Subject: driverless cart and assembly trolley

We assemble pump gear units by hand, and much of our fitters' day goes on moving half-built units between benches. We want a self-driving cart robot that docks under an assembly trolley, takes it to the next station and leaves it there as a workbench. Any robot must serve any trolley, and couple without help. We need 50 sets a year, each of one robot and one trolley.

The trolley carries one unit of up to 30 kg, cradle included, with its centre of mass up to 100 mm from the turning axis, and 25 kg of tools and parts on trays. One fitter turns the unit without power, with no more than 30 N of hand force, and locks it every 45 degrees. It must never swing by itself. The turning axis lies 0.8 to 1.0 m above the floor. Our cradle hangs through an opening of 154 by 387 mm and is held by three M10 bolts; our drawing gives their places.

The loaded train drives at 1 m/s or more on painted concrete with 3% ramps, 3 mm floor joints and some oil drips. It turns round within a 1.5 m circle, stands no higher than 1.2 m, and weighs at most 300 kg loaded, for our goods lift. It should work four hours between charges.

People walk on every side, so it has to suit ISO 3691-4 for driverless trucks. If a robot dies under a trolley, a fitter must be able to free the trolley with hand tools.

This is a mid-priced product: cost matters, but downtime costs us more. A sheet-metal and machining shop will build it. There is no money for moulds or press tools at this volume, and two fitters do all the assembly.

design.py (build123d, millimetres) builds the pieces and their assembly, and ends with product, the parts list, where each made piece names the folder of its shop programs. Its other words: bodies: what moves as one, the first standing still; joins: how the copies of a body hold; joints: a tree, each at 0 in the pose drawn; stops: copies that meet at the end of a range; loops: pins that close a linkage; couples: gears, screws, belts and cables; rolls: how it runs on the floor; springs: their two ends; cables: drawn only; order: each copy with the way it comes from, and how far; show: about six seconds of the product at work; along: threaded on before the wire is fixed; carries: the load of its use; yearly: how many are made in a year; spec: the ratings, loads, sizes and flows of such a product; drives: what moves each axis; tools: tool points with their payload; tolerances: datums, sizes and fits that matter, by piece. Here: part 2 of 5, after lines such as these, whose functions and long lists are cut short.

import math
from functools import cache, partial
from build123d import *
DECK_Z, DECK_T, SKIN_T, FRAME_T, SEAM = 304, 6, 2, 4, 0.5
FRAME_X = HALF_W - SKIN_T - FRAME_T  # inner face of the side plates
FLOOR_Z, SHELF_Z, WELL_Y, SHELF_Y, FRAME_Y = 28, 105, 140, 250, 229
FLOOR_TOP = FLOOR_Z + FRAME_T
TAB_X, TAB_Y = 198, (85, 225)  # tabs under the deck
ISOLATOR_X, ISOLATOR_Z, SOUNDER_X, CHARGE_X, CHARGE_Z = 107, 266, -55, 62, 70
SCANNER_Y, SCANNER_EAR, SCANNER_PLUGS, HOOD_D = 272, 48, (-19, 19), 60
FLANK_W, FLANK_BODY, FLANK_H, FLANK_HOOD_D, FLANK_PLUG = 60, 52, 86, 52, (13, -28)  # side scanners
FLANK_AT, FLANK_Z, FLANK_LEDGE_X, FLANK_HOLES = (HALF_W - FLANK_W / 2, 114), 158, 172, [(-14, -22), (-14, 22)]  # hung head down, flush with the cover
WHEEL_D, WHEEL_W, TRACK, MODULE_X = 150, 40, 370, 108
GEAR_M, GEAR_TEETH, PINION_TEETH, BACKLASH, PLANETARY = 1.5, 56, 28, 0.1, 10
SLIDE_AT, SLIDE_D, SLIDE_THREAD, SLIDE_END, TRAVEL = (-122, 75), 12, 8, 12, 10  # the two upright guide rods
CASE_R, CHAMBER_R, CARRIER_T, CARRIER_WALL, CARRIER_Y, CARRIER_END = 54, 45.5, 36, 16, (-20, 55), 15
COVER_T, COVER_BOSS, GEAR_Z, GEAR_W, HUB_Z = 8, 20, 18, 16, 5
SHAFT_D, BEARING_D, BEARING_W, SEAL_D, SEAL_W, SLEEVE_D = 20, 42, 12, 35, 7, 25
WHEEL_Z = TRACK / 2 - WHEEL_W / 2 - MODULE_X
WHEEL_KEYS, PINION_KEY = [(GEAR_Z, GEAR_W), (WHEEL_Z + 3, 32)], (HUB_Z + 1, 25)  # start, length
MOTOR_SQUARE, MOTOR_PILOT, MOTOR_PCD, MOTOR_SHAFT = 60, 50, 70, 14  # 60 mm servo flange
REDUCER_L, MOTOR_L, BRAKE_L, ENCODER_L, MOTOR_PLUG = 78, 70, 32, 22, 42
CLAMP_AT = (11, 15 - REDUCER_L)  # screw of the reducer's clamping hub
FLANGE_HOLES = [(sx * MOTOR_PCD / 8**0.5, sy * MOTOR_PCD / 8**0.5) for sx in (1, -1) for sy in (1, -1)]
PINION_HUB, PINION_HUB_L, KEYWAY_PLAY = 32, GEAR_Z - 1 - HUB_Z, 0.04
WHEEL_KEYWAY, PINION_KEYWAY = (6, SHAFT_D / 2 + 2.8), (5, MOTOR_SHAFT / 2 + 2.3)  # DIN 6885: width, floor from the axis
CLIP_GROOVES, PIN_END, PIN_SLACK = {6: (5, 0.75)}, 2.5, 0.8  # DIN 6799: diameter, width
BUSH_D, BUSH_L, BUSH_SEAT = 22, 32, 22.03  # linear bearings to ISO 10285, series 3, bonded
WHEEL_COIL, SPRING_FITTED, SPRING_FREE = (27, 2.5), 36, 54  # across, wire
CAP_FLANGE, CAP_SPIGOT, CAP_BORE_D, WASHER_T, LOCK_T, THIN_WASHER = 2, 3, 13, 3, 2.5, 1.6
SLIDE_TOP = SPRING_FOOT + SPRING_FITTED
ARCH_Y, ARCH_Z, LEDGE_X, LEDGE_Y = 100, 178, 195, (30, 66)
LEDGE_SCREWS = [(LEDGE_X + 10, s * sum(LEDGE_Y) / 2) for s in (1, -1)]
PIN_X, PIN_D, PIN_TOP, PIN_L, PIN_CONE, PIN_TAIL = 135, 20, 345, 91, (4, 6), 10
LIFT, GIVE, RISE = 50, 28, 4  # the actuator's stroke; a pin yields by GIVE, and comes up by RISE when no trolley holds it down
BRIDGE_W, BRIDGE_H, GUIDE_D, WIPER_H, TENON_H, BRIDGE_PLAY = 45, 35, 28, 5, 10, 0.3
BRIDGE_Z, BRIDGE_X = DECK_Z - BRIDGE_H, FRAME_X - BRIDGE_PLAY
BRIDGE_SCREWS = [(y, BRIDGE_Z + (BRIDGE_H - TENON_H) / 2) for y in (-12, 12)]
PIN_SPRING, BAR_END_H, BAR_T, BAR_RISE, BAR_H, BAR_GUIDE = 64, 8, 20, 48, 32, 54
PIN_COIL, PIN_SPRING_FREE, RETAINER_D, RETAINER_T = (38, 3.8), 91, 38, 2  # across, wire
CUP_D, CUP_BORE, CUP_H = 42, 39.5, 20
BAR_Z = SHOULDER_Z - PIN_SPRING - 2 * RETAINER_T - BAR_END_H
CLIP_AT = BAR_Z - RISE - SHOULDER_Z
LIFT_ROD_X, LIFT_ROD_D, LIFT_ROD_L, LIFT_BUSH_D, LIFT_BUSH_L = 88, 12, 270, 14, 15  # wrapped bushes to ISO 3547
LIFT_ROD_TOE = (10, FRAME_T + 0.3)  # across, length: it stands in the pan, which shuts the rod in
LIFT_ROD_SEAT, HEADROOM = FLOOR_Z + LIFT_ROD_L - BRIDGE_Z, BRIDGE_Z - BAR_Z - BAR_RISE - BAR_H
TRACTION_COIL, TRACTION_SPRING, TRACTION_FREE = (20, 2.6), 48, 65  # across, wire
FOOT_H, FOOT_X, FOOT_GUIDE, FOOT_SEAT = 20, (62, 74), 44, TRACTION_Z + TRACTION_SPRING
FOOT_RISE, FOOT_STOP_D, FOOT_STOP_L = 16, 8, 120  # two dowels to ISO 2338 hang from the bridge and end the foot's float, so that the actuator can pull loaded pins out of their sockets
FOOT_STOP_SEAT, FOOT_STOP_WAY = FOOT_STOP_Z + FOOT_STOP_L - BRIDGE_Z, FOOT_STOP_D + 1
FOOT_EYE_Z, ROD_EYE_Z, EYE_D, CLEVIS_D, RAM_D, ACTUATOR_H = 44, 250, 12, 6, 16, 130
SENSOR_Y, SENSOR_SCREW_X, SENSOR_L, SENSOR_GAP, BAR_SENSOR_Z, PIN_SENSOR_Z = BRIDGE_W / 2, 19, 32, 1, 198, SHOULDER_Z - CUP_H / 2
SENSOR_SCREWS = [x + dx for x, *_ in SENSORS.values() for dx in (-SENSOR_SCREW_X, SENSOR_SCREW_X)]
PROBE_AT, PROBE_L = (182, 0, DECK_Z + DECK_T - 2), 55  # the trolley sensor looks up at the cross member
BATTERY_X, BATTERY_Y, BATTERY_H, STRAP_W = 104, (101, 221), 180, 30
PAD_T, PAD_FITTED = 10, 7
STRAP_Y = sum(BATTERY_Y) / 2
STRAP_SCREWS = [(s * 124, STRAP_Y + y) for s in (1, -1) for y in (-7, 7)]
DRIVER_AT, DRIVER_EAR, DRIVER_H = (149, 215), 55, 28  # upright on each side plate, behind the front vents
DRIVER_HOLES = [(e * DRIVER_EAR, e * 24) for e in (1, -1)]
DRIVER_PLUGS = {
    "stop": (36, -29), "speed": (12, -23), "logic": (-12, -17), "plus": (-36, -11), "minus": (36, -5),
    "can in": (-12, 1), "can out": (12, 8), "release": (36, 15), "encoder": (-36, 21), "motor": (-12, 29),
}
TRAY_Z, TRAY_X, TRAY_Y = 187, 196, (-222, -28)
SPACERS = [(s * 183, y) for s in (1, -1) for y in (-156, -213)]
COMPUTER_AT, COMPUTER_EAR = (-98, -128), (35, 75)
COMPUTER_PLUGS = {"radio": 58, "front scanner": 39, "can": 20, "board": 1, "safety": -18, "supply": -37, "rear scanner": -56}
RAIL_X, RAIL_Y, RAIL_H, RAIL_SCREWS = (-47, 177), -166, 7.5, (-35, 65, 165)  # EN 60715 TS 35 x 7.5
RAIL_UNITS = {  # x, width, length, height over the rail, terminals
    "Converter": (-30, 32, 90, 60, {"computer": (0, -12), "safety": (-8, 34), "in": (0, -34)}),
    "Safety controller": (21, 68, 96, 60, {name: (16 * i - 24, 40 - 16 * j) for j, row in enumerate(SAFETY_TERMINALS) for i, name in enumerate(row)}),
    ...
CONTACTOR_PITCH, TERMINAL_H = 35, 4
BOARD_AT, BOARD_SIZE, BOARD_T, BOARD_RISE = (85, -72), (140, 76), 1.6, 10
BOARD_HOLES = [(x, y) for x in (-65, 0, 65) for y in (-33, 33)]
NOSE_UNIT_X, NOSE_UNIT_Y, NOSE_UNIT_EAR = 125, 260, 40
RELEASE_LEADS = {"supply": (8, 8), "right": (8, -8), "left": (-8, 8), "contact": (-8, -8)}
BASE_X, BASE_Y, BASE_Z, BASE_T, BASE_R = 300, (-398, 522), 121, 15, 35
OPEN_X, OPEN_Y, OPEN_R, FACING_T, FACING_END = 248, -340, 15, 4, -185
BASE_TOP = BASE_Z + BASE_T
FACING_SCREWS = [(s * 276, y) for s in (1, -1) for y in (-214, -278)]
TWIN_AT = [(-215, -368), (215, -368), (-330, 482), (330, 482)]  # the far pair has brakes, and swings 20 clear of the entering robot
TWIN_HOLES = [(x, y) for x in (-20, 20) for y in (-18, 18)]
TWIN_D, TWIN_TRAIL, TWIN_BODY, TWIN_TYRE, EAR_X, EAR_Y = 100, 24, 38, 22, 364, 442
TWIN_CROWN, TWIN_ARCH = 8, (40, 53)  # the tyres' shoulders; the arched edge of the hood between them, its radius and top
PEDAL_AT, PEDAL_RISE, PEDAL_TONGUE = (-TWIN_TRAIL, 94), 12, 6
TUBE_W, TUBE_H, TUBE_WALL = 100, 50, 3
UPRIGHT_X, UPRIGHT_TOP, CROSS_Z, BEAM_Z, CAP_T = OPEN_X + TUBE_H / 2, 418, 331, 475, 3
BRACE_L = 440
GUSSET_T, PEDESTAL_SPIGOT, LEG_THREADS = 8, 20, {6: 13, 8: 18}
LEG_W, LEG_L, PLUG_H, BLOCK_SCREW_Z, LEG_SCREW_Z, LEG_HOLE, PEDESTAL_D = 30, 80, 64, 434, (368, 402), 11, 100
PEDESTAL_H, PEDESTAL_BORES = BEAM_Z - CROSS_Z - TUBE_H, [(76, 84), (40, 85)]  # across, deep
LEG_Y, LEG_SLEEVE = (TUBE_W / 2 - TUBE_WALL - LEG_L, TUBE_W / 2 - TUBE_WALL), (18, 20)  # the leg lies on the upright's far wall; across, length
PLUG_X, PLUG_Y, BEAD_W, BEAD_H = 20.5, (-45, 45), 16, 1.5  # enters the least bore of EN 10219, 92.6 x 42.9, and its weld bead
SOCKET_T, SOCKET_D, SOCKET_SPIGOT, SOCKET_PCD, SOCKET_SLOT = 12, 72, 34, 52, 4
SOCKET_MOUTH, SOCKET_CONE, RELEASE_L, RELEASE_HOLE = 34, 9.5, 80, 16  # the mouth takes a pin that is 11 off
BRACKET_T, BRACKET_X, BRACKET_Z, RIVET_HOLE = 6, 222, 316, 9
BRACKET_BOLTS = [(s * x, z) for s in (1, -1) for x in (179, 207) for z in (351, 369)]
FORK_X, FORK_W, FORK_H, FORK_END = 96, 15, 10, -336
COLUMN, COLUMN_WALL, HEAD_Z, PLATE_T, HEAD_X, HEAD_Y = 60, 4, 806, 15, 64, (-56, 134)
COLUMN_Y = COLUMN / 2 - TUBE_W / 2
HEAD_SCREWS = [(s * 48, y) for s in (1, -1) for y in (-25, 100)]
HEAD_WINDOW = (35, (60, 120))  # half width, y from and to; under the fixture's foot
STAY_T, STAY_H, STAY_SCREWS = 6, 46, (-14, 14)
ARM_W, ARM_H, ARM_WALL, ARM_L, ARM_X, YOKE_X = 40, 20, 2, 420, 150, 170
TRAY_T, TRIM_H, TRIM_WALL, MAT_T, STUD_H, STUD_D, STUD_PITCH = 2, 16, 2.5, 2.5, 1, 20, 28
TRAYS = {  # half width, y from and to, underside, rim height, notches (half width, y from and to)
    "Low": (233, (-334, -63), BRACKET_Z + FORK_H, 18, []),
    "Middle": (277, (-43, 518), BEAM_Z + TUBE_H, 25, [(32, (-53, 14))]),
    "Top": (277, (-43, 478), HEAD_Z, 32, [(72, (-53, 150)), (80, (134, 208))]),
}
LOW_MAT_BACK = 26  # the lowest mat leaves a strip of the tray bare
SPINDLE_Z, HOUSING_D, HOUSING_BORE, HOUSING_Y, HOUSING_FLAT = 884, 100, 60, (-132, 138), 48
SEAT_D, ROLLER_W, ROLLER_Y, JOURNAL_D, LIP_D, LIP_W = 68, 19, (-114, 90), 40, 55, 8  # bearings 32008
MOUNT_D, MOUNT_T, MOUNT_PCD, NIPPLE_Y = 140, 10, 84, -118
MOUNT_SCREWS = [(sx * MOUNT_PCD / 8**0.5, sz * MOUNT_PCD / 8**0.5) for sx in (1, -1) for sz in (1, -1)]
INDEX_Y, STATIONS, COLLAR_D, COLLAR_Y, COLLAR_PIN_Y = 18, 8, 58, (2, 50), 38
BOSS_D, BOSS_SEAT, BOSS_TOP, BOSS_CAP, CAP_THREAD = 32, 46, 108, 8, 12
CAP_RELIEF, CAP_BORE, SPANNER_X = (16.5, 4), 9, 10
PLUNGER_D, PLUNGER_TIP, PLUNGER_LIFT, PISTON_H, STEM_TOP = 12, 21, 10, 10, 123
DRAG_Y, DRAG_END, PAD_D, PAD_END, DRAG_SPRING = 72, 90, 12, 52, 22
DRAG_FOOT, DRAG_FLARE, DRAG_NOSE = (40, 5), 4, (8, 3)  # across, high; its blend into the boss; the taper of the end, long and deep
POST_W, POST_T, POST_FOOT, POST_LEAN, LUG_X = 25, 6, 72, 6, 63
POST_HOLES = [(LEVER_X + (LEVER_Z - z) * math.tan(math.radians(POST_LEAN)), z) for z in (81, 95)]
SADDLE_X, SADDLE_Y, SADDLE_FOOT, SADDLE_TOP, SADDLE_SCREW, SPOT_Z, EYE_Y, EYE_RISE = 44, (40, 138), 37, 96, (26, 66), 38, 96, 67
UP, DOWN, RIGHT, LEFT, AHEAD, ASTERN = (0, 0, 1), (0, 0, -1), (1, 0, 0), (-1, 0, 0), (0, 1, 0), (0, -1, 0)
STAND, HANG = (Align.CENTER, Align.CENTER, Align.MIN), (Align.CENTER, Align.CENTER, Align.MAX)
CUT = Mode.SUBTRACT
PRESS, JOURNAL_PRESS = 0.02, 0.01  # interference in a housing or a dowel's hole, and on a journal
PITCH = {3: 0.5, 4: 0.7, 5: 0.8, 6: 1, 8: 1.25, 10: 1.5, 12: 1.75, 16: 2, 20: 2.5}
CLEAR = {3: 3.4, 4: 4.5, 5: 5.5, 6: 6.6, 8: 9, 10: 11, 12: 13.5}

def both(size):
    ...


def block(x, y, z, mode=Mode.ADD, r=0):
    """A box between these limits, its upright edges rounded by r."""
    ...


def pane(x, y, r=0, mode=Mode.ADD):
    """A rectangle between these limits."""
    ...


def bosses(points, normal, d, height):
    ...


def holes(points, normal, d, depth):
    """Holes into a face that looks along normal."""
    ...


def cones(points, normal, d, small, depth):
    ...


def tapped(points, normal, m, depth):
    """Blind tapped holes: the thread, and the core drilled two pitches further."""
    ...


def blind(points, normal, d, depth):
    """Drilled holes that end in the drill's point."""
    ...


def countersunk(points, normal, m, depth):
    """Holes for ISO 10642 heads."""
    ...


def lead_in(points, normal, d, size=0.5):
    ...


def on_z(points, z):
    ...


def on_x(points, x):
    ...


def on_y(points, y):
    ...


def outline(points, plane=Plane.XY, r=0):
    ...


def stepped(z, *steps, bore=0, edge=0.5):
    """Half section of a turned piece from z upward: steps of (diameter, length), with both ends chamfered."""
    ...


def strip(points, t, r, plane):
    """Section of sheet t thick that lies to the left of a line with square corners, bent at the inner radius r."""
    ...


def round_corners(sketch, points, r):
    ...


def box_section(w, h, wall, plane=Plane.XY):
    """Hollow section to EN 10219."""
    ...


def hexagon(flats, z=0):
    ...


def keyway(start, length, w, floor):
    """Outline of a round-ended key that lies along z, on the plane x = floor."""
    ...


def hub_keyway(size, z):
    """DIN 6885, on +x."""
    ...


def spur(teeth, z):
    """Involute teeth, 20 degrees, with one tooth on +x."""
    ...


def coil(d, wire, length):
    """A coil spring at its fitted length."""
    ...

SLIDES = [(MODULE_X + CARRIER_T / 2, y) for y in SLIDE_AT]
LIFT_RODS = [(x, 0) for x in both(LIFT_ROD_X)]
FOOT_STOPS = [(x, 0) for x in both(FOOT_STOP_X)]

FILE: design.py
def make_wheel_gear():
    with BuildPart() as part:
        extrude(spur(GEAR_TEETH, 0), GEAR_W)
        holes([(0, 0, GEAR_W)], UP, SHAFT_D + 0.04, GEAR_W)
        lead_in([(0, 0, 0)], DOWN, SHAFT_D + 0.04)
        hub_keyway(WHEEL_KEYWAY, (0, GEAR_W))
    return part.part


def make_pinion():
    hub, top = PINION_HUB_L, GEAR_Z + GEAR_W + 1 - HUB_Z
    with BuildPart() as part:
        extrude(spur(PINION_TEETH, hub), top - hub)
        bosses([(0, 0, 0)], UP, PINION_HUB, hub)
        holes([(0, 0, top)], UP, MOTOR_SHAFT + 0.03, top)
        lead_in([(0, 0, 0)], DOWN, MOTOR_SHAFT + 0.03)
        hub_keyway(PINION_KEYWAY, (0, top))
        holes([(PINION_HUB / 2, 0, hub / 2)], RIGHT, 5, 9)
    return part.part


def spacer(d, bore, length):
    with BuildPart() as part:
        revolve(stepped(0, (d, length), bore=bore, edge=0.3), Axis.Z)
    return part.part


def make_gear_spacer():
    return spacer(SLEEVE_D, SHAFT_D + 0.1, CARRIER_T - GEAR_Z - GEAR_W)


def make_seal_sleeve():
    return spacer(SLEEVE_D, SHAFT_D + 0.1, WHEEL_Z - CARRIER_T - BEARING_W)


def make_end_washer():
    with BuildPart() as part:
        with BuildSketch():
            Circle(19)
            Circle(CLEAR[8] / 2, mode=CUT)
        extrude(amount=WASHER_T)
    return part.part


SLIDE_L = SLIDE_TOP - FLOOR_TOP


def make_guide_rod():
    """Hardened and ground shaft; the plain neck of each threaded end fits its reamed hole."""
    with BuildPart() as part:
        revolve(stepped(-SLIDE_END, (SLIDE_THREAD, SLIDE_END), (SLIDE_D, SLIDE_L), (SLIDE_THREAD, SLIDE_END)), Axis.Z)
        chamfer(part.edges().filter_by(GeomType.CIRCLE).group_by(SortBy.RADIUS)[-1], 0.5)
    return part.part


def make_rod_plate():
    """Ties the tops of both guide rods to the side plate, and takes their springs."""
    (x, rear), (_, front), edge = *SLIDES, FRAME_X - FRAME_T - 1
    outer = [(x - 16, rear - 16), (160, rear - 16), (TAB_X - 2, -102), (TAB_X - 2, -84), (edge, -LEDGE_Y[1]), (edge, LEDGE_Y[1]), (160, front + 16), (x - 16, front + 16)]
    inner = [(x - 16, front - 16), (160, front - 16), (180, 39), (180, -70), (144, rear + 16), (x - 16, rear + 16)]
    with BuildPart() as part:
        extrude(outline(outer + inner, Plane.XY.offset(SLIDE_TOP), 4), FRAME_T, UP)
        holes(on_z(SLIDES, SLIDE_TOP + FRAME_T), UP, SLIDE_THREAD + 0.03, FRAME_T)
        holes(on_z(LEDGE_SCREWS, SLIDE_TOP + FRAME_T), UP, 6.5, FRAME_T)
    return part.part


def headed_pin(d, grip):
    """Clevis pin: its head bears on z = 0, and an E-clip's groove lies beyond the grip."""
    groove, width = CLIP_GROOVES[d]
    with BuildPart() as part:
        revolve(stepped(-grip - PIN_SLACK - width - PIN_END, (d - 0.04, PIN_END), (groove, width), (d - 0.04, grip + PIN_SLACK), (d + 4, PIN_END)), Axis.Z)
    return part.part


def make_spring_cap():
    """Centres the spring on the carrier's bore, and meets the bump stop."""
    spigot = (BUSH_D - 0.3, CAP_SPIGOT)
    with BuildPart() as part:
        revolve(stepped(-CAP_SPIGOT, spigot, (WHEEL_COIL[0] + 2, CAP_FLANGE), spigot, bore=CAP_BORE_D), Axis.Z)
    return part.part


def make_wheel_spring():
    return coil(*WHEEL_COIL, SPRING_FITTED)


def make_wheel_hub():
    with BuildPart() as part:
        revolve(outline([(10, 0), (21, 0), (21, 12), (56, 12), (56, 0), (62, 0), (62, WHEEL_W), (56, WHEEL_W), (56, 26), (21, 26), (21, WHEEL_W), (10, WHEEL_W)], Plane.XZ), Axis.Z)
        hub_keyway(WHEEL_KEYWAY, (0, WHEEL_W))
    return part.part


def make_wheel_tread():
    with BuildPart() as part:
        revolve(stepped(0, (WHEEL_D, WHEEL_W), bore=124, edge=0), Axis.Z)
        fillet(part.edges().filter_by(GeomType.CIRCLE).group_by(SortBy.RADIUS)[-1], 4)
    return part.part


def make_reducer_case():
    with BuildPart() as part:
        revolve(stepped(-REDUCER_L, (MOTOR_SQUARE - 1, REDUCER_L), (MOTOR_PILOT, 3), edge=0), Axis.Z)
        for z in ((-12, 0), (-REDUCER_L, 24 - REDUCER_L)):
            block(both(MOTOR_SQUARE / 2), both(MOTOR_SQUARE / 2), z, r=4)
        holes([(0, 0, 3)], UP, 17.1, 20)
        holes([(0, 0, -14)], UP, 44.1, 28)
        holes([(0, 0, -40)], UP, 36, REDUCER_L)
        holes([(MOTOR_SQUARE / 2, *CLAMP_AT)], RIGHT, 8, MOTOR_SQUARE / 2)
        holes([(0, 0, -REDUCER_L)], DOWN, MOTOR_PILOT, 4)
        holes(on_z(FLANGE_HOLES, 0), UP, 5, 12)
        holes(on_z(FLANGE_HOLES, -REDUCER_L), DOWN, 4, 12)
    return part.part


def make_reducer_output():
    """Planet carrier with its shaft."""
    with BuildPart() as part:
        revolve(stepped(-41.95, (44, 27.9), (17, 14.05 + HUB_Z), (MOTOR_SHAFT, 29)), Axis.Z)
        extrude(keyway(*PINION_KEY, 5, MOTOR_SHAFT / 2 - 3), 5, mode=CUT)  # DIN 6885, 5 x 5
        holes([(0, 0, -42)], DOWN, 6.5, 18)
    return part.part


def make_reducer_input():
    """Sun wheel with its clamping hub."""
    with BuildPart() as part:
        revolve(stepped(5 - REDUCER_L, (35.9, 30), (6, 18)), Axis.Z)
        holes([(0, 0, 5 - REDUCER_L)], DOWN, MOTOR_SHAFT, 26)
        block(both(0.6), (0, 20), (-REDUCER_L, 31 - REDUCER_L), CUT)
        holes([(20, *CLAMP_AT)], RIGHT, 4, 40)
        holes([(20, *CLAMP_AT)], RIGHT, CLEAR[4], 20)
        holes([(20, *CLAMP_AT)], RIGHT, 7.5, 16)
    return part.part


def motor_body(z):
    """The square frame with its corners relieved for the screws."""
    with BuildSketch(Plane.XY.offset(z)) as plan:
        Rectangle(MOTOR_SQUARE, MOTOR_SQUARE)
        with Locations(*FLANGE_HOLES):
            Rectangle(11, 11, mode=CUT)
    return plan.sketch


def make_motor_stator():
    with BuildPart() as part:
        extrude(motor_body(-MOTOR_L), MOTOR_L)
        block(both(MOTOR_SQUARE / 2), both(MOTOR_SQUARE / 2), (-7, 0), r=4)
        bosses([(0, 0, 0)], UP, MOTOR_PILOT - 0.04, 3)
        bosses([(0, 0, -22)], AHEAD, 18, MOTOR_PLUG)
        holes([(0, 0, 3)], UP, MOTOR_SHAFT + 0.1, MOTOR_L + 3)
        holes([(0, 0, -14)], UP, 33, 44)
        holes(on_z(FLANGE_HOLES, 0), UP, CLEAR[4], 7)
    return part.part


def make_motor_rotor():
    """Shaft with magnets, brake disc and code disc."""
    with BuildPart() as part:
        revolve(stepped(-MOTOR_L - BRAKE_L - 10, (30, 2), (8, 26), (40, 4), (MOTOR_SHAFT, 22.05), (32, 43.9), (MOTOR_SHAFT, 44.05)), Axis.Z)
    return part.part


def make_motor_brake():
    with BuildPart() as part:
        extrude(motor_body(-BRAKE_L), BRAKE_L)
        holes([(0, 0, 0)], UP, MOTOR_SHAFT + 1, BRAKE_L)
        holes([(0, 0, -9.8)], UP, 42, 4.4)
    return part.part


def make_motor_encoder():
    with BuildPart() as part:
        revolve(stepped(-ENCODER_L, (52, ENCODER_L), edge=2), Axis.Z)
        bosses([(0, 0, -ENCODER_L / 2)], AHEAD, 14, MOTOR_PLUG)
        holes([(0, 0, 0)], UP, 36, 14)
    return part.part


# ---------------------------------------------------------------- Robot: coupling
def make_bridge():
    """A tenon at each end drops into the side plate's notch, and carries the towing force."""
    with BuildPart() as part:
        block(both(BRIDGE_X), both(BRIDGE_W / 2), (0, BRIDGE_H))
        chamfer(part.edges().filter_by(Axis.Y).group_by(Axis.Z)[0], 1)
        block(both(BRIDGE_X + FRAME_T), both(BRIDGE_W / 2), (BRIDGE_H - TENON_H, BRIDGE_H))
        guides = [(x, 0, BRIDGE_H) for x in both(PIN_X)]
        holes(guides, UP, GUIDE_D, BRIDGE_H)
        lead_in(guides, UP, GUIDE_D)
        holes([(*PROBE_AT[:2], BRIDGE_H)], UP, 12, BRIDGE_H)
        for s in (1, -1):
            tapped([(s * BRIDGE_X, y, z - BRIDGE_Z) for y, z in BRIDGE_SCREWS], (s, 0, 0), 8, 20)
        tapped([(x, -BRIDGE_W / 2, BRIDGE_H / 2) for x in SENSOR_SCREWS], ASTERN, 4, 10)
        holes(on_z(LIFT_RODS, 0), DOWN, LIFT_ROD_D - 2 * PRESS, LIFT_ROD_SEAT)
        holes(on_z(LIFT_RODS, 0), DOWN, LIFT_ROD_D - 0.2, LIFT_ROD_SEAT + 2)
        lead_in(on_z(LIFT_RODS, 0), DOWN, LIFT_ROD_D - 2 * PRESS)
        holes(on_z(FOOT_STOPS, 0), DOWN, FOOT_STOP_D - PRESS, FOOT_STOP_SEAT)
        holes(on_z(FOOT_STOPS, 0), DOWN, FOOT_STOP_D - 0.2, FOOT_STOP_SEAT + 2)
        lead_in(on_z(FOOT_STOPS, 0), DOWN, FOOT_STOP_D - PRESS)
    return part.part


def make_lift_rod():
    """Hardened and ground shaft. The two keep the crossbar level when one pin misses, so that the actuator is loaded along its axis only."""
    with BuildPart() as part:
        revolve(stepped(0, LIFT_ROD_TOE, (LIFT_ROD_D, LIFT_ROD_L - LIFT_ROD_TOE[1]), edge=1), Axis.Z)
        chamfer(part.edges().filter_by(GeomType.CIRCLE).group_by(SortBy.RADIUS)[-1].sort_by(Axis.Z)[0], 0.4)
    return part.part


def make_pin_guide():
    with BuildPart() as part:
        revolve(stepped(0, (GUIDE_D + 0.05, BRIDGE_H - WIPER_H), bore=PIN_D), Axis.Z)
        lead_in([(0, 0, 0)], DOWN, PIN_D, 1)
    return part.part


def make_coupling_pin():
    """About its shoulder. Lowered, its full diameter still fills the wiper."""
    r, neck = PIN_D / 2 - 0.03, PIN_TAIL / 2 - 0.05
    tail = [(0, CLIP_AT - 3), (neck - 0.5, CLIP_AT - 3), (neck, CLIP_AT - 2.5), (neck, CLIP_AT - 1.05), (4, CLIP_AT - 1.05), (4, CLIP_AT), (neck, CLIP_AT), (neck, 0)]
    with BuildPart() as part:
        revolve(outline([*tail, (r - 0.5, 0), (r, 0.5), (r, PIN_L - PIN_CONE[1]), (r - PIN_CONE[0], PIN_L), (0, PIN_L)], Plane.XZ), Axis.Z)
    return part.part


def make_spring_retainer():
    """Centres the foot of a pin's spring; its hub meets the cup to end the overtravel."""
    with BuildPart() as part:
        revolve(stepped(-RETAINER_T, (RETAINER_D, RETAINER_T), (PIN_COIL[0] - 2 * PIN_COIL[1] - 1.4, 6), (PIN_TAIL + 6, PIN_SPRING - GIVE - 6), bore=PIN_TAIL + 0.2), Axis.Z)
    return part.part


def make_spring_cup():
    """Lies over the head of a pin's spring, and is the target of that pin's sensor; the spring bears on z = 0."""
    with BuildPart() as part:
        revolve(stepped(-RETAINER_T, (CUP_D, CUP_H), bore=PIN_TAIL + 0.2), Axis.Z)
        holes([(0, 0, CUP_H - RETAINER_T)], UP, CUP_BORE, CUP_H - RETAINER_T)
        lead_in([(0, 0, CUP_H - RETAINER_T)], UP, CUP_BORE)
    return part.part


def make_pin_spring():
    return coil(*PIN_COIL, PIN_SPRING)


def bush_seats(low, high):
    """A bore for two bushes on each lift rod."""
    holes(on_z(LIFT_RODS, high), UP, LIFT_BUSH_D, high - low)
    lead_in(on_z(LIFT_RODS, high), UP, LIFT_BUSH_D)
    lead_in(on_z(LIFT_RODS, low), DOWN, LIFT_BUSH_D)


BAR_TOP = BAR_RISE + BAR_H


def make_crossbar():
    """Arched over the actuator, and guided on both lift rods; z = 0 is the underside of its ends."""
    end, guide, drop = PIN_X + RETAINER_D / 2, BAR_TOP - BAR_GUIDE, PIN_X - CUP_D / 2 - 2
    under = [(LIFT_ROD_X - 22, BAR_RISE), (LIFT_ROD_X - 10, guide), (LIFT_ROD_X + 12, guide), (LIFT_ROD_X + 12, 0), (end, 0)]
    half = [*under, (end, BAR_END_H), (drop, BAR_END_H), (drop, BAR_TOP - 12), (drop - 8, BAR_TOP)]
    with BuildPart() as part:
        extrude(outline([*half, *[(-x, z) for x, z in reversed(half)]], Plane.XZ, 3), BAR_T / 2, both=True)
        holes([(x, 0, BAR_END_H) for x in both(PIN_X)], UP, PIN_TAIL + 0.2, BAR_END_H)
        bush_seats(guide, BAR_TOP)
        holes(on_z(FOOT_STOPS, BAR_TOP), UP, FOOT_STOP_WAY, BAR_GUIDE)
        holes([(0, 0, BAR_RISE)], DOWN, EYE_D + 1, BAR_H)
        holes([(0, -BAR_T / 2, ROD_EYE_Z - BAR_Z)], ASTERN, CLEVIS_D, BAR_T)
    return part.part


def make_actuator_foot():
    """A yoke that slides on both lift rods: the actuator stands in its middle, and its ends bear on the traction springs."""
    (inner, outer), end, top = FOOT_X, LIFT_ROD_X + TRACTION_COIL[0] / 2, FOOT_SEAT + FOOT_GUIDE
    half = [(outer, FLOOR_TOP), (outer, FOOT_SEAT), (end, FOOT_SEAT), (end, top), (inner, top), (inner, FLOOR_TOP + FOOT_H)]
    with BuildPart() as part:
        extrude(outline([*half, *[(-x, z) for x, z in reversed(half)]], Plane.XZ, 2), BAR_T / 2, both=True)
        bush_seats(FOOT_SEAT, top)
        holes([(0, 0, FLOOR_TOP)], DOWN, EYE_D + 1, FOOT_H)
        holes([(0, -BAR_T / 2, FOOT_EYE_Z)], ASTERN, CLEVIS_D, BAR_T)
    return part.part


def make_traction_spring():
    return coil(*TRACTION_COIL, TRACTION_SPRING)


def make_clevis_pin():
    return headed_pin(CLEVIS_D, BAR_T)


def make_actuator_case():
    """About its lower eye."""
    with BuildPart() as part:
        bosses([(0, 0, 12)], DOWN, EYE_D, 20)
        block((-19, 60), both(19), (12, 46), r=18)
        block(both(14), both(14), (46, ACTUATOR_H), r=6)
        bosses([(41, 0, 46)], UP, 34, 62)
        holes([(0, 0, ACTUATOR_H)], UP, RAM_D + 0.1, ACTUATOR_H - 36)
        holes([(0, -EYE_D, 0)], ASTERN, CLEVIS_D, 2 * EYE_D)
    return part.part


def make_actuator_rod():
    """About its eye."""
    with BuildPart() as part:
        revolve(stepped(FOOT_EYE_Z + 36 + LIFT - ROD_EYE_Z, (RAM_D, ACTUATOR_H - 36), (EYE_D, ROD_EYE_Z - FOOT_EYE_Z - ACTUATOR_H - LIFT + 7)), Axis.Z)
        holes([(0, -EYE_D, 0)], ASTERN, CLEVIS_D, 2 * EYE_D)
    return part.part


def sensor_plate(z):
    with BuildPart() as part:
        with BuildSketch(Plane.XZ.offset(-SENSOR_Y - FRAME_T)):
            pane(both(SENSOR_SCREW_X + 8), (BRIDGE_Z + 6, DECK_Z - 6), 4)
            pane(both(11), (z - 10, DECK_Z - 6), 4)
        extrude(amount=FRAME_T)
        holes([(x, SENSOR_Y + FRAME_T, BRIDGE_Z + BRIDGE_H / 2) for x in both(SENSOR_SCREW_X)], AHEAD, CLEAR[4], FRAME_T)
        holes([(0, SENSOR_Y + FRAME_T, z)], AHEAD, 8, FRAME_T)
    return part.part


def make_sensor_plate():
    return sensor_plate(BAR_SENSOR_Z)


def make_pin_sensor_plate():
    return sensor_plate(PIN_SENSOR_Z)


# ---------------------------------------------------------------- Robot: electrics
CRADLE_TOP = SHELF_Z + SKIN_T
BATTERY_TOP = CRADLE_TOP + BATTERY_H
BATTERY_PLUGS = {"plus": (210, 262), "minus": (190, 250), "charge": (202, 226), "can": (202, 205)}


def make_battery_cradle():
    y0, y1 = BATTERY_Y[0] - SKIN_T - SEAM, BATTERY_Y[1] + SKIN_T + SEAM
    with BuildPart() as part:
        extrude(strip([(y0, SHELF_Z + 60), (y0, SHELF_Z), (y1, SHELF_Z), (y1, SHELF_Z + 60)], SKIN_T, SKIN_T, Plane.YZ), BATTERY_X, both=True)
        block(both(STRAP_SCREWS[0][0] + 9), (STRAP_Y - STRAP_W / 2, STRAP_Y + STRAP_W / 2), (SHELF_Z, CRADLE_TOP), r=3)
        holes(on_z(STRAP_SCREWS, CRADLE_TOP), UP, CLEAR[4], SKIN_T)
    return part.part


def make_battery_strap():
    x, end, top = BATTERY_X + SEAM, STRAP_SCREWS[0][0] + 9, BATTERY_TOP + PAD_FITTED
    with BuildPart() as part:
        line = [(-end, CRADLE_TOP), (-x, CRADLE_TOP), (-x, top), (x, top), (x, CRADLE_TOP), (end, CRADLE_TOP)]
        extrude(strip(line, SKIN_T, SKIN_T, Plane.XZ.offset(-STRAP_Y)), STRAP_W / 2, both=True)
        holes(on_z(STRAP_SCREWS, CRADLE_TOP + SKIN_T), UP, CLEAR[4], SKIN_T)
    return part.part


def make_battery_pad():
    """Foam, squeezed by 30% under the strap."""
    with BuildPart() as part:
        block(both(BATTERY_X - 8), both(STRAP_W / 2), (0, PAD_T), r=2)
    return part.part


def make_battery():
    with BuildPart() as part:
        block(both(BATTERY_X), BATTERY_Y, (CRADLE_TOP, BATTERY_TOP))
        fillet(part.edges(), 4)
        bosses(on_x(BATTERY_PLUGS.values(), BATTERY_X), RIGHT, 14, 14)
    return part.part


def make_electronics_tray():
    under = TRAY_Z - SKIN_T
    with BuildPart() as part:
        line = [(-TRAY_X, TRAY_Z + 14), (-TRAY_X, under), (TRAY_X, under), (TRAY_X, TRAY_Z + 14)]
        extrude(strip(line, SKIN_T, SKIN_T, Plane.XZ.offset(-TRAY_Y[0])), TRAY_Y[1] - TRAY_Y[0], AHEAD)
        holes(on_z(SPACERS, TRAY_Z), UP, CLEAR[4], SKIN_T)
        holes(on_z(COMPUTER_SCREWS + RAIL_HOLES, TRAY_Z), UP, 5.4, SKIN_T)  # for M4 clinch nuts
        holes(on_z(BOARD_STANDOFFS, TRAY_Z), UP, 4.2, SKIN_T)
    return part.part


COMPUTER_SCREWS = [(COMPUTER_AT[0] + x, COMPUTER_AT[1] + y) for x in both(COMPUTER_EAR[0]) for y in both(COMPUTER_EAR[1])]
RAIL_HOLES = [(x, RAIL_Y) for x in RAIL_SCREWS]
BOARD_STANDOFFS = [(BOARD_AT[0] + x, BOARD_AT[1] + y) for x, y in BOARD_HOLES]


def make_clinch_nut():
    with BuildPart() as part:
        revolve(stepped(-0.9, (5.4, 0.9), (7.9, 2), bore=4, edge=0), Axis.Z)
    return part.part


SPACER_H = TRAY_Z - SKIN_T - SHELF_Z


def make_tray_spacer():
    with BuildPart() as part:
        extrude(hexagon(8), SPACER_H)
        bosses([(0, 0, 0)], DOWN, 4, 6)
        holes([(0, 0, SPACER_H)], UP, 4, 12)
    return part.part


def make_computer():
    with BuildPart() as part:
        block(both(48), both(69), (0, 50), r=3)
        with Locations((0, 0, 50)), GridLocations(0, 8, 1, 16):
            Box(100, 5, 10, align=HANG, mode=CUT)
        block(both(44), both(COMPUTER_EAR[1] + 5), (0, 2))
        holes([(x, y, 2) for x in both(COMPUTER_EAR[0]) for y in both(COMPUTER_EAR[1])], UP, CLEAR[4], 2)
        for y in COMPUTER_PLUGS.values():
            block((-54, -48), (y - 7, y + 7), (14, 26))
    return part.part


def make_din_rail():
    half = [(13.5, 0), (13.5, RAIL_H - 1), (17.5, RAIL_H - 1), (17.5, RAIL_H), (12.5, RAIL_H), (12.5, 1)]
    with BuildPart() as part:
        extrude(outline([*half, *[(-y, z) for y, z in reversed(half)]], Plane.YZ.offset(RAIL_X[0])), RAIL_X[1] - RAIL_X[0], RIGHT)
        holes([(x, 0, 1) for x in RAIL_SCREWS], UP, 5.2, 1)
    return part.part

@cache
def rail_unit(name):
    """A module that clips over the lips of the rail, whose top is z = 0."""
    _, w, length, h, terminals = RAIL_UNITS[name]
    with BuildPart() as part:
        block(both(w / 2), both(length / 2), (-4, h), r=2)
        block(both(w), both(17.55), (-1.05, 0), CUT)
        block(both(w), both(17), (-4, 0), CUT)
        bosses(on_z(terminals.values(), h), UP, 10, TERMINAL_H)
    return part.part


def make_servo_driver():
    with BuildPart() as part:
        block(both(49), both(36), (0, DRIVER_H), r=2)
        block(both(DRIVER_EAR + 5), both(36), (0, 3))
        holes(on_z(DRIVER_HOLES, 3), UP, CLEAR[4], 3)
        bosses(on_z(DRIVER_PLUGS.values(), DRIVER_H), UP, 12, TERMINAL_H)
    return part.part


def make_interface_board():
    with BuildPart() as part:
        block(both(BOARD_SIZE[0] / 2), both(BOARD_SIZE[1] / 2), (0, BOARD_T))
        holes(on_z(BOARD_HOLES, BOARD_T), UP, 3.2, BOARD_T)
    return part.part


def make_scanner_body():
    """Hung head down; z = 0 lies on the nose plate."""
    with BuildPart() as part:
        block(both(40), both(38), (0, 56), r=10)
        block(both(SCANNER_EAR + 7), both(10), (0, 5), r=4)
        holes([(x, 0, 5) for x in both(SCANNER_EAR)], UP, CLEAR[4], 5)
        bosses([(-40, y, 40) for y in SCANNER_PLUGS], LEFT, 14, 10)
    return part.part


def make_scanner_hood():
    with BuildPart() as part:
        revolve(outline([(0, 0), (HOOD_D / 2, 0), (HOOD_D / 2, -8), (HOOD_D / 2 - 5, -38), (HOOD_D / 2 - 8, -42), (0, -42)], Plane.XZ), Axis.Z)
    return part.part


def make_flank_body():
    """A side scanner, hanging under z = 0."""
    with BuildPart() as part:
        block(both(FLANK_W / 2), both(FLANK_W / 2), (-FLANK_BODY, 0), r=8)
        chamfer(part.edges().group_by(Axis.Z)[-1], 3)
        bosses([(-FLANK_W / 2, *FLANK_PLUG)], LEFT, 14, 10)
        holes(on_z(FLANK_HOLES, 0), UP, 4, 8)
    return part.part


def make_flank_hood():
    r = FLANK_HOOD_D / 2
    with BuildPart() as part:
        revolve(outline([(0, -FLANK_BODY), (r, -FLANK_BODY), (r - 4, 3 - FLANK_H), (r - 7, -FLANK_H), (0, -FLANK_H)], Plane.XZ), Axis.Z)
    return part.part


def nose_unit(width, terminals):
    with BuildPart() as part:
        block(both(32), both(width / 2), (0, 24), r=3)
        block(both(NOSE_UNIT_EAR + 6), both(8), (0, 3), r=3)
        holes([(x, 0, 3) for x in both(NOSE_UNIT_EAR)], UP, CLEAR[4], 3)
        bosses(on_z(terminals, 24), UP, 12, TERMINAL_H)
    return part.part


def make_main_fuse():
    return nose_unit(28, [(-18, 0), (18, 0)])


def make_radio():
    return nose_unit(46, [(-18, 0)])


def make_stop_collar():
    """Panel fittings have the panel's outer face at z = 0."""
    with BuildPart() as part:
        revolve(stepped(-14, (22, 14), (28, 9), (16, 4)), Axis.Z)
    return part.part


def make_stop_cap():
    with BuildPart() as part:
        revolve(stepped(13, (30, 10), edge=0), Axis.Z)
        fillet(part.edges().sort_by(Axis.Z)[-1], 3.5)
    return part.part


def make_stop_contacts():
    with BuildPart() as part:
        revolve(stepped(-16, (30, 16 - SKIN_T), bore=22), Axis.Z)
        block(both(15), both(14), (-42, -16), r=2)
    return part.part


def make_push_button():
    with BuildPart() as part:
        revolve(stepped(-24, (12, 24), (16, 2.5), edge=0.8), Axis.Z)
        bosses([(0, 0, 2.5)], UP, 9, 1)
    return part.part


SOUNDER_L = 40


def make_sounder():
    with BuildPart() as part:
        revolve(stepped(-SOUNDER_L, (20, SOUNDER_L - 14), (22, 14), (29, 8)), Axis.Z)
        with PolarLocations(7, 6):
            holes([(0, 0, 8)], UP, 3, 3)
    return part.part


def rotary_switch(d, studs, stud_d):
    with BuildPart() as part:
        revolve(stepped(-36, (d, 36 - SKIN_T), (22, 10)), Axis.Z)
        bosses(on_z(studs, -36), DOWN, stud_d, 7)
        holes([(0, 0, 8)], UP, 8, 16)
        holes([(0, 0, -4)], UP, 13, 4)
    return part.part


def make_isolator():
    return rotary_switch(48, [(0, y) for y in both(11)], 10)


def make_release_switch():
    return rotary_switch(34, RELEASE_LEADS.values(), 7)


def make_switch_knob():
    with BuildPart() as part:
        revolve(stepped(-8, (13, 4), (8, 12), (21, 5)), Axis.Z)
        block(both(3), both(10), (13, 24), r=2)
    return part.part


def make_charge_block():
    with BuildPart() as part:
        block(both(CHARGE_X + 10), both(20), (0, 14), r=5)
        bosses([(x, 0, 0) for x in both(CHARGE_X / 2)], DOWN, 16, 8)
        holes([(x, 0, 0) for x in both(CHARGE_X)], DOWN, 5, 11)
    return part.part


def make_charge_contact():
    with BuildPart() as part:
        block(both(22), both(13), (14, 18), r=3)
    return part.part


def make_grommet():
    with BuildPart() as part:
        revolve(stepped(-FRAME_T - 1.5, (17.6, 1.5), (16, FRAME_T), (20, 1.5), bore=11, edge=0.7), Axis.Z)
    return part.part


# ---------------------------------------------------------------- Trolley: base and lower frame
def base_outline(z, end):
    """The U that takes the robot, from the near end to y = end."""
    with BuildSketch(Plane.XY.offset(z)) as plan:
        pane(both(BASE_X), (BASE_Y[0], end))
        pane(both(OPEN_X), (OPEN_Y, end), mode=CUT)
        round_corners(plan, [(x, BASE_Y[0]) for x in both(BASE_X)], BASE_R)
        round_corners(plan, [(x, OPEN_Y) for x in both(OPEN_X)], OPEN_R)
    return plan.sketch


def twin_screws(castors):
    return [(x + dx, y + dy) for x, y in castors for dx, dy in TWIN_HOLES]


TWIN_SINK, KEY_HOLE = 7, 5.8


def make_base_plate():
    with BuildPart() as part:
        extrude(base_outline(BASE_Z, BASE_Y[1] - 20), BASE_T)
        for s in (1, -1):  # ears for the far castors
            ear = [(OPEN_X, EAR_Y - 40), (BASE_X, EAR_Y - 40), (EAR_X, EAR_Y), (EAR_X, BASE_Y[1] - 10), (EAR_X - 10, BASE_Y[1]), (OPEN_X + 10, BASE_Y[1]), (OPEN_X, BASE_Y[1] - 20)]
            extrude(outline([(s * x, y) for x, y in ear], Plane.XY.offset(BASE_Z)), BASE_T, UP)
        holes(on_z(twin_screws(TWIN_AT), BASE_TOP), UP, CLEAR[6], BASE_T)
        holes(on_z(twin_screws(TWIN_AT), BASE_TOP), UP, 11, TWIN_SINK)
        holes(on_z(TWIN_AT, BASE_TOP), UP, 8.2, BASE_T)
        holes(on_z(FACING_SCREWS, BASE_TOP), UP, 6, BASE_T)
    return part.part


def make_facing_plate():
    top = BASE_TOP + FACING_T
    with BuildPart() as part:
        extrude(base_outline(BASE_TOP, FACING_END), FACING_T)
        countersunk(on_z(FACING_SCREWS, top), UP, 6, FACING_T)
        holes(on_z(twin_screws(TWIN_AT[:2]), top), UP, KEY_HOLE, FACING_T)  # a key reaches the castors' screws
        holes(on_z(TWIN_AT[:2], top), UP, 8.2, FACING_T)
    return part.part


def make_upright():
    with BuildPart() as part:
        extrude(box_section(TUBE_H, TUBE_W, TUBE_WALL, Plane.XY.offset(BASE_TOP)), UPRIGHT_TOP - BASE_TOP)
        holes([(0, TUBE_W / 2, z) for z in LEG_SCREW_Z], AHEAD, LEG_HOLE, TUBE_WALL)
    return part.part


def make_gusset():
    with BuildPart() as part:
        extrude(outline([(0, 0), (0, 100), (-8, 100), (-50, 8), (-50, 0)], Plane.YZ), GUSSET_T / 2, both=True)
    return part.part


def make_brace():
    """Lies on a rail of the base from the upright to the far castor, under the scanners' plane."""
    with BuildPart() as part:
        extrude(box_section(ARM_W, ARM_H, ARM_WALL), BRACE_L)
    return part.part


SOCKET_SCREWS = [(0, y) for y in both(SOCKET_PCD / 2)]


def make_cross_member():
    with BuildPart() as part:
        extrude(box_section(TUBE_W, TUBE_H, TUBE_WALL, Plane(origin=(0, 0, CROSS_Z + TUBE_H / 2), x_dir=AHEAD, z_dir=RIGHT)), OPEN_X, both=True)
        holes([(x, 0, CROSS_Z) for x in both(PIN_X)], DOWN, SOCKET_SPIGOT + 0.2, TUBE_WALL)
        holes([(x, y, CROSS_Z) for x in both(PIN_X) for _, y in SOCKET_SCREWS], DOWN, RIVET_HOLE, TUBE_WALL)
        holes([(0, 0, CROSS_Z + TUBE_H)], UP, PEDESTAL_SPIGOT, TUBE_WALL)
        holes([(x, 0, CROSS_Z + TUBE_H) for x in both(PIN_X)], UP, RELEASE_HOLE, TUBE_WALL)
        holes(on_y(BRACKET_BOLTS, -TUBE_W / 2), ASTERN, RIVET_HOLE, TUBE_WALL)
    return part.part


def socket(slot):
    """Takes a 20 mm coupling pin."""
    with BuildPart() as part:
        revolve(stepped(-SOCKET_T, (SOCKET_D, SOCKET_T), (SOCKET_SPIGOT, 16), bore=PIN_D + 1), Axis.Z)
        cones([(0, 0, -SOCKET_T)], DOWN, SOCKET_MOUTH, PIN_D + 1, SOCKET_CONE)
        if slot:
            with BuildSketch():
                SlotCenterToCenter(slot, PIN_D + 1)
            extrude(amount=20, both=True, mode=CUT)
        countersunk(on_z(SOCKET_SCREWS, -SOCKET_T), DOWN, 6, SOCKET_T)
    return part.part


def make_round_socket():
    return socket(0)


def make_slotted_socket():
    return socket(SOCKET_SLOT)


def make_tray_bracket():
    with BuildPart() as part:
        with BuildSketch(Plane.XZ.offset(TUBE_W / 2)):
            pane(both(BRACKET_X), (BRACKET_Z, CROSS_Z + TUBE_H), 3)
            with Locations(*BRACKET_BOLTS):
                Circle(CLEAR[6] / 2, mode=CUT)
        extrude(amount=BRACKET_T)
    return part.part


FORK_L = -TUBE_W / 2 - BRACKET_T - FORK_END


def make_tray_fork():
    with BuildPart() as part:
        block(both(FORK_W / 2), (-FORK_L, 0), (0, FORK_H))
    return part.part


# ---------------------------------------------------------------- Trolley: castors, about the swivel axis with the floor at z = 0
TWIN_PLATE_T, TWIN_RIM = 6, 43


def make_twin_plate():
    under = BASE_Z - TWIN_PLATE_T
    with BuildPart() as part:
        block(both(28), both(26), (under, BASE_Z), r=6)
        revolve(stepped(under - 22, (26, 4), (16, 12), (34, 6 + TWIN_PLATE_T), (8, 6)), Axis.Z)
        holes(on_z(TWIN_HOLES, BASE_Z), UP, 6, TWIN_PLATE_T)
    return part.part


def make_twin_body(braked=False):
    top, r = BASE_Z - TWIN_PLATE_T - 6.05, TWIN_D / 2
    with BuildPart() as part:
        with BuildSketch(Plane.YZ):
            with Locations((-TWIN_TRAIL, r)):
                Circle(r - 1)
            Polygon((-TWIN_TRAIL, r), (14, r - 14), (19, r), (19, top), (-19, top), (-TWIN_TRAIL - 16, 2 * r - 4), align=None)
            pane(both(TWIN_D), (0, 24), mode=CUT)
        extrude(amount=TWIN_BODY / 2, both=True)
        holes([(0, -TWIN_D, TWIN_ARCH[1] - TWIN_ARCH[0])], ASTERN, 2 * TWIN_ARCH[0], TWIN_D - TWIN_TRAIL - 14)
        holes([(0, 0, top)], UP, 16.1, 16)
        holes([(0, 0, top - 11.9)], UP, 26.1, 4.2)
        holes([(TWIN_BODY / 2, -TWIN_TRAIL, r)], RIGHT, 12.1, TWIN_BODY)
        if braked:
            block(both(PEDAL_TONGUE + 0.2), (-TWIN_D, PEDAL_AT[0] + 5), (PEDAL_AT[1] - 8, top), CUT)
            holes([(TWIN_BODY / 2, *PEDAL_AT)], RIGHT, 5.1, TWIN_BODY)
    return part.part


def make_castor_pedal():
    """About its pivot. Trodden down, it bears on both tyres."""
    top = PEDAL_RISE + 4
    with BuildPart() as part:
        with BuildSketch(Plane.YZ):
            Circle(4.8)
            Polygon((4.95, 0), (4.95, 9), (-16, top), (-24, top), (-24, PEDAL_RISE), (-3, -3), align=None)
        extrude(amount=PEDAL_TONGUE, both=True)
        block(both(34), (-50, -16), (PEDAL_RISE, top), r=6)
        bosses([(-15, 0, 0)], RIGHT, 5, 30)
    return part.part


def make_twin_wheels():
    """Both wheel centres on their axle."""
    inner = TWIN_BODY / 2 + 0.1
    half = [(6, inner), (14, inner), (14, inner + 1), (TWIN_RIM, inner + 1), (TWIN_RIM, inner + 1 + TWIN_TYRE), (36, inner + TWIN_TYRE + 3), (0, inner + TWIN_TYRE + 5)]
    with BuildPart() as part:
        revolve(outline([*half, *[(r, -z) for r, z in reversed(half)]], Plane.XZ), Axis.Z)
    return part.part


def make_twin_tyre():
    with BuildPart() as part:
        with BuildSketch(Plane.XZ) as section:
            pane((TWIN_D / 2 - 2 * TWIN_CROWN, TWIN_D / 2), (TWIN_BODY / 2 + 1.1, TWIN_BODY / 2 + 1.1 + TWIN_TYRE))
            fillet(section.vertices().group_by(Axis.X)[-1], TWIN_CROWN)
            pane((0, TWIN_RIM), (0, TWIN_D), mode=CUT)
        revolve(axis=Axis.Z)
    return part.part


# ---------------------------------------------------------------- Trolley: upper frame and trays
LEG_FOOT = UPRIGHT_TOP - PLUG_H
BLOCK_FACE, BLOCK_GROOVE = TUBE_W / 2, 3  # a groove runs down each side of the screw's pad


def make_corner_block():
    """Leads the upper frame's leg into the upright, and sets its height. It is open at the back, so the bolts clamp steel on steel."""
    slot = LEG_W / 2 + 0.5
    with BuildPart() as part:
        block(both(TUBE_H / 2 - 1), both(TUBE_W / 2 - 3), (UPRIGHT_TOP, BEAM_Z), r=3)
        block(both(PLUG_X), PLUG_Y, (LEG_FOOT, UPRIGHT_TOP), r=3)
        chamfer(part.edges().group_by(Axis.Z)[0], 1.2)
        for s in (1, -1):
            block((s * PLUG_X, s * (PLUG_X - BEAD_H)), both(BEAD_W / 2), (LEG_FOOT, UPRIGHT_TOP), CUT)
        block(both(BEAD_W / 2), (PLUG_Y[0], PLUG_Y[0] + BEAD_H), (LEG_FOOT, UPRIGHT_TOP), CUT)
        block(both(LEG_W / 2 + BLOCK_GROOVE), (-BLOCK_FACE, 3 - BLOCK_FACE + BLOCK_GROOVE), (UPRIGHT_TOP, BEAM_Z), CUT)
        block(both(LEG_W / 2), (-BLOCK_FACE, 0), (UPRIGHT_TOP, BEAM_Z - 16))
        block(both(slot), (LEG_Y[0], BLOCK_FACE), (LEG_FOOT, BEAM_Z), CUT)
        block(both(slot), (-BLOCK_FACE, 0), (BEAM_Z - 16, BEAM_Z), CUT)
        block(both(LEG_W / 2 + 4.7), (LEG_Y[0] - 4.7, BLOCK_FACE), (BEAM_Z - 5, BEAM_Z), CUT)  # clears the leg's weld
        countersunk([(0, -BLOCK_FACE, BLOCK_SCREW_Z)], ASTERN, 6, 20)
    return part.part


def make_leg():
    """Bright drawn flat, EN 10278 h11, left bare where it enters its block and lies on the upright."""
    with BuildPart() as part:
        block(both(LEG_W / 2), LEG_Y, (LEG_FOOT, BEAM_Z))
        tapped([(0, LEG_Y[0], BLOCK_SCREW_Z)], ASTERN, 6, LEG_THREADS[6])
        tapped([(0, LEG_Y[1], z) for z in LEG_SCREW_Z], AHEAD, 8, LEG_THREADS[8])
    return part.part


def make_bolt_sleeve():
    """Gives a leg's bolt the length to stay tight."""
    return spacer(LEG_SLEEVE[0], CLEAR[8], LEG_SLEEVE[1])


def make_pedestal():
    """Carries the column's load straight down to the cross member; it is faced to the gap of its own trolley."""
    with BuildPart() as part:
        revolve(stepped(-8, (PEDESTAL_SPIGOT - 0.3, 8), (PEDESTAL_D, PEDESTAL_H), edge=1), Axis.Z)
        for d, depth in PEDESTAL_BORES:
            holes([(0, 0, PEDESTAL_H)], UP, d, depth)
    return part.part


def make_beam():
    with BuildPart() as part:
        extrude(box_section(TUBE_W, TUBE_H, TUBE_WALL, Plane.YZ), BASE_X - CAP_T, both=True)
        holes([(0, COLUMN_Y, TUBE_H / 2)], UP, 8, TUBE_WALL)  # vents the column
        holes([(PIN_X, 0, -TUBE_H / 2)], DOWN, 8, TUBE_WALL)  # vent
    return part.part


def make_beam_cap():
    with BuildPart() as part:
        block(both(TUBE_W / 2), both(TUBE_H / 2), (0, CAP_T), r=2 * TUBE_WALL)
    return part.part


STAY_SCREW_Z = HEAD_Z - 20


def make_column():
    with BuildPart() as part:
        extrude(box_section(COLUMN, COLUMN, COLUMN_WALL, Plane.XY.offset(BEAM_Z + TUBE_H)), HEAD_Z - BEAM_Z - TUBE_H)
        holes([(x, -COLUMN / 2, STAY_SCREW_Z) for x in STAY_SCREWS], ASTERN, RIVET_HOLE, COLUMN_WALL)
    return part.part


def make_head_stay():
    """Carries the overhanging edge of the head plate."""
    with BuildPart() as part:
        extrude(outline([(HEAD_X, 0), (-HEAD_X, 0), (-COLUMN / 2 - 8, -STAY_H), (COLUMN / 2 + 8, -STAY_H)], Plane.XZ, 2), STAY_T, ASTERN)
        holes([(x, 0, STAY_SCREW_Z - HEAD_Z) for x in STAY_SCREWS], AHEAD, CLEAR[6], STAY_T)
    return part.part


def make_tray_arm():
    with BuildPart() as part:
        extrude(box_section(ARM_W, ARM_H, ARM_WALL), ARM_L)
    return part.part


def make_tray_yoke():
    with BuildPart() as part:
        extrude(box_section(ARM_W, ARM_H, ARM_WALL, Plane.YZ), YOKE_X, both=True)
    return part.part


def make_tube_plug():
    """Closes the end of an arm or the yoke."""
    with BuildPart() as part:
        block(both(ARM_W / 2), both(ARM_H / 2), (0, 3), r=2 * ARM_WALL)
        block(both(ARM_W / 2 - ARM_WALL), both(ARM_H / 2 - ARM_WALL), (-12, 0), r=ARM_WALL)
        block(both(ARM_W / 2 - 2 * ARM_WALL), both(ARM_H / 2 - 2 * ARM_WALL), (-12, 0), CUT)
    return part.part


def head_plate(d, window=False):
    with BuildPart() as part:
        block(both(HEAD_X), HEAD_Y, (0, PLATE_T), r=3)
        holes(on_z(HEAD_SCREWS, PLATE_T), UP, d, PLATE_T)
        if window:
            block(both(HEAD_WINDOW[0]), HEAD_WINDOW[1], (0, PLATE_T), CUT, r=10)
    return part.part


def make_head_plate():
    return head_plate(CLEAR[8], window=True)


def make_foot_plate():
    return head_plate(8)


@cache
def make_tray(level):
    x, (y0, y1), _, rim, notches = TRAYS[level]
    bend = 2 * TRAY_T
    with BuildPart() as part:
        extrude(strip([(-x, rim), (-x, 0), (x, 0), (x, rim)], TRAY_T, TRAY_T, Plane.XZ.offset(-y0 - bend - TRAY_T)), y1 - y0 - 2 * (bend + TRAY_T), AHEAD)
        extrude(strip([(y0, rim), (y0, 0), (y1, 0), (y1, rim)], TRAY_T, TRAY_T, Plane.YZ), x - bend - TRAY_T, both=True)
        for w, span in notches:
            block(both(w), span, (0, rim), CUT, r=3)
    return part.part


@cache
def make_trim(level):
    """Edge trim that grips the tray's rim."""
    x, (y0, y1), _, rim, notches = TRAYS[level]
    with BuildPart() as part:
        with BuildSketch(Plane.XY.offset(rim + TRIM_WALL - TRIM_H)):
            pane(both(x + TRIM_WALL), (y0 - TRIM_WALL, y1 + TRIM_WALL), 9)
            pane(both(x - TRAY_T - TRIM_WALL), (y0 + TRAY_T + TRIM_WALL, y1 - TRAY_T - TRIM_WALL), 2, CUT)
        extrude(amount=TRIM_H)
        fillet(part.edges().group_by(Axis.Z)[-1], 1.9)
        with BuildSketch():
            pane(both(x), (y0, y1), 6)
            pane(both(x - TRAY_T), (y0 + TRAY_T, y1 - TRAY_T), 4, CUT)
        extrude(amount=rim, mode=CUT)
        for w, span in notches[:1]:
            block(both(w), span, (0, rim + TRIM_H), CUT)
    return part.part


def stud_places(level):
    x, (y0, y1), _, _, notches = TRAYS[level]
    y0 += LOW_MAT_BACK * (not notches)
    across, along = int((2 * x - 20) // STUD_PITCH), int((y1 - y0 - 20) // STUD_PITCH)
    grid = [((i - (across - 1) / 2) * STUD_PITCH, (y0 + y1) / 2 + (j - (along - 1) / 2) * STUD_PITCH) for i in range(across) for j in range(along)]
    return [(u, v) for u, v in grid if all(max(abs(u) - w, start - v, v - end) > STUD_D / 2 + 2 for w, (start, end) in notches)]


@cache
def make_mat(level):
    """Coin-pattern matting."""
    x, (y0, y1), _, _, notches = TRAYS[level]
    margin = TRAY_T + TRIM_WALL + 1
    with BuildPart() as part:
        block(both(x - margin), (y0 + margin + LOW_MAT_BACK * (not notches), y1 - margin), (0, MAT_T), r=3)
        for w, (start, end) in notches:
            block(both(w + 1), (start - 1, end + 1), (0, MAT_T), CUT)
        bosses(on_z(stud_places(level), MAT_T), UP, STUD_D, STUD_H)
    return part.part


# ---------------------------------------------------------------- Fixture: its plates stand as fitted, with the spindle's axis at x = z = 0
SADDLE_SCREWS = [(x, SADDLE_SCREW[1]) for x in both(SADDLE_SCREW[0])]


def make_housing():
    (y0, y1), r = HOUSING_Y, HOUSING_D / 2
    with BuildPart() as part:
        bosses([(0, y0, 0)], AHEAD, HOUSING_D, y1 - y0)
        chamfer(part.edges().filter_by(GeomType.CIRCLE), 1.5)
        holes([(0, y0, 0)], ASTERN, HOUSING_BORE, y1 - y0)
        for y, way, seat in ((y0, ASTERN, ROLLER_Y[0] + ROLLER_W), (y1, AHEAD, ROLLER_Y[1])):
            holes([(0, y, 0)], way, SEAT_D - PRESS, abs(seat - y))  # 32008, M7
            lead_in([(0, y, 0)], way, SEAT_D, 1)
        block(both(r), (y0, y1), (-r, -HOUSING_FLAT), CUT)
        holes([(0, INDEX_Y, r)], UP, BOSS_D + 0.2, r - BOSS_SEAT)
        holes([(0, INDEX_Y, r)], UP, PLUNGER_D, r)
        holes([(-r, DRAG_Y, 0)], LEFT, DRAG_FOOT[0] + 0.2, r - BOSS_SEAT)
        holes([(-r, DRAG_Y, 0)], LEFT, PAD_D, r)
        holes(on_z(SADDLE_SCREWS, r), UP, 12, r - SPOT_Z)
        tapped(on_z(SADDLE_SCREWS, SPOT_Z), UP, 8, 13)
        tapped(on_y(MOUNT_SCREWS, y1), AHEAD, 6, 14)
        holes([(0, NIPPLE_Y, r)], UP, 10, 0.5)
        holes([(0, NIPPLE_Y, r)], UP, 6, r)
    return part.part


def make_top_boss():
    with BuildPart() as part:
        revolve(stepped(BOSS_SEAT, (BOSS_D, BOSS_TOP - BOSS_SEAT), bore=20 - PITCH[20]), Axis.Z)
        holes([(0, 0, BOSS_TOP)], UP, 20, CAP_THREAD + 4)
    return part.part


def make_boss_cap():
    with BuildPart() as part:
        revolve(stepped(-CAP_THREAD, (20, CAP_THREAD - CAP_RELIEF[1]), CAP_RELIEF, (BOSS_D, BOSS_CAP), bore=CAP_BORE, edge=1.5), Axis.Z)
        blind([(x, 0, BOSS_CAP) for x in both(SPANNER_X)], UP, 3, 4)  # for a pin spanner
    return part.part


def make_drag_boss():
    foot, r, shoulder = DRAG_FOOT[0] / 2, BOSS_D / 2, BOSS_SEAT + DRAG_FOOT[1]
    side = [(foot - 1, BOSS_SEAT), (foot, BOSS_SEAT + 1), (foot, shoulder), (r, shoulder + DRAG_FLARE), (r, DRAG_END - DRAG_NOSE[0]), (r - DRAG_NOSE[1], DRAG_END)]
    with BuildPart() as part:
        revolve(outline([(0, BOSS_SEAT), *side, (0, DRAG_END)], Plane.XZ), Axis.Z)
        holes([(0, 0, DRAG_END)], UP, 16 - PITCH[16], DRAG_END - BOSS_SEAT)
        holes([(0, 0, DRAG_END)], UP, 16, 22)
    return part.part


def make_drag_pad():
    """Its 0.4 N m quiet the backlash of the worm, which holds the work. It is."""
    with BuildPart() as part:
        revolve(stepped(JOURNAL_D / 2, (PAD_D - 0.08, PAD_END - JOURNAL_D / 2)), Axis.Z)
    return part.part


def make_lever_lug():
    r, top = HOUSING_D / 2, POST_HOLES[1][1] + 8
    with BuildPart() as part:
        with BuildSketch(Plane.XZ):
            Polygon((20, 25), (LUG_X - 15, 4), (LUG_X, 4), (LUG_X, top), (LUG_X - 21, top), (LUG_X - 21, POST_FOOT), align=None)
            Circle(r, mode=CUT)
        extrude(amount=PLATE_T / 2, both=True)
        holes(on_y(POST_HOLES, PLATE_T / 2), AHEAD, CLEAR[5], PLATE_T)
    return part.part
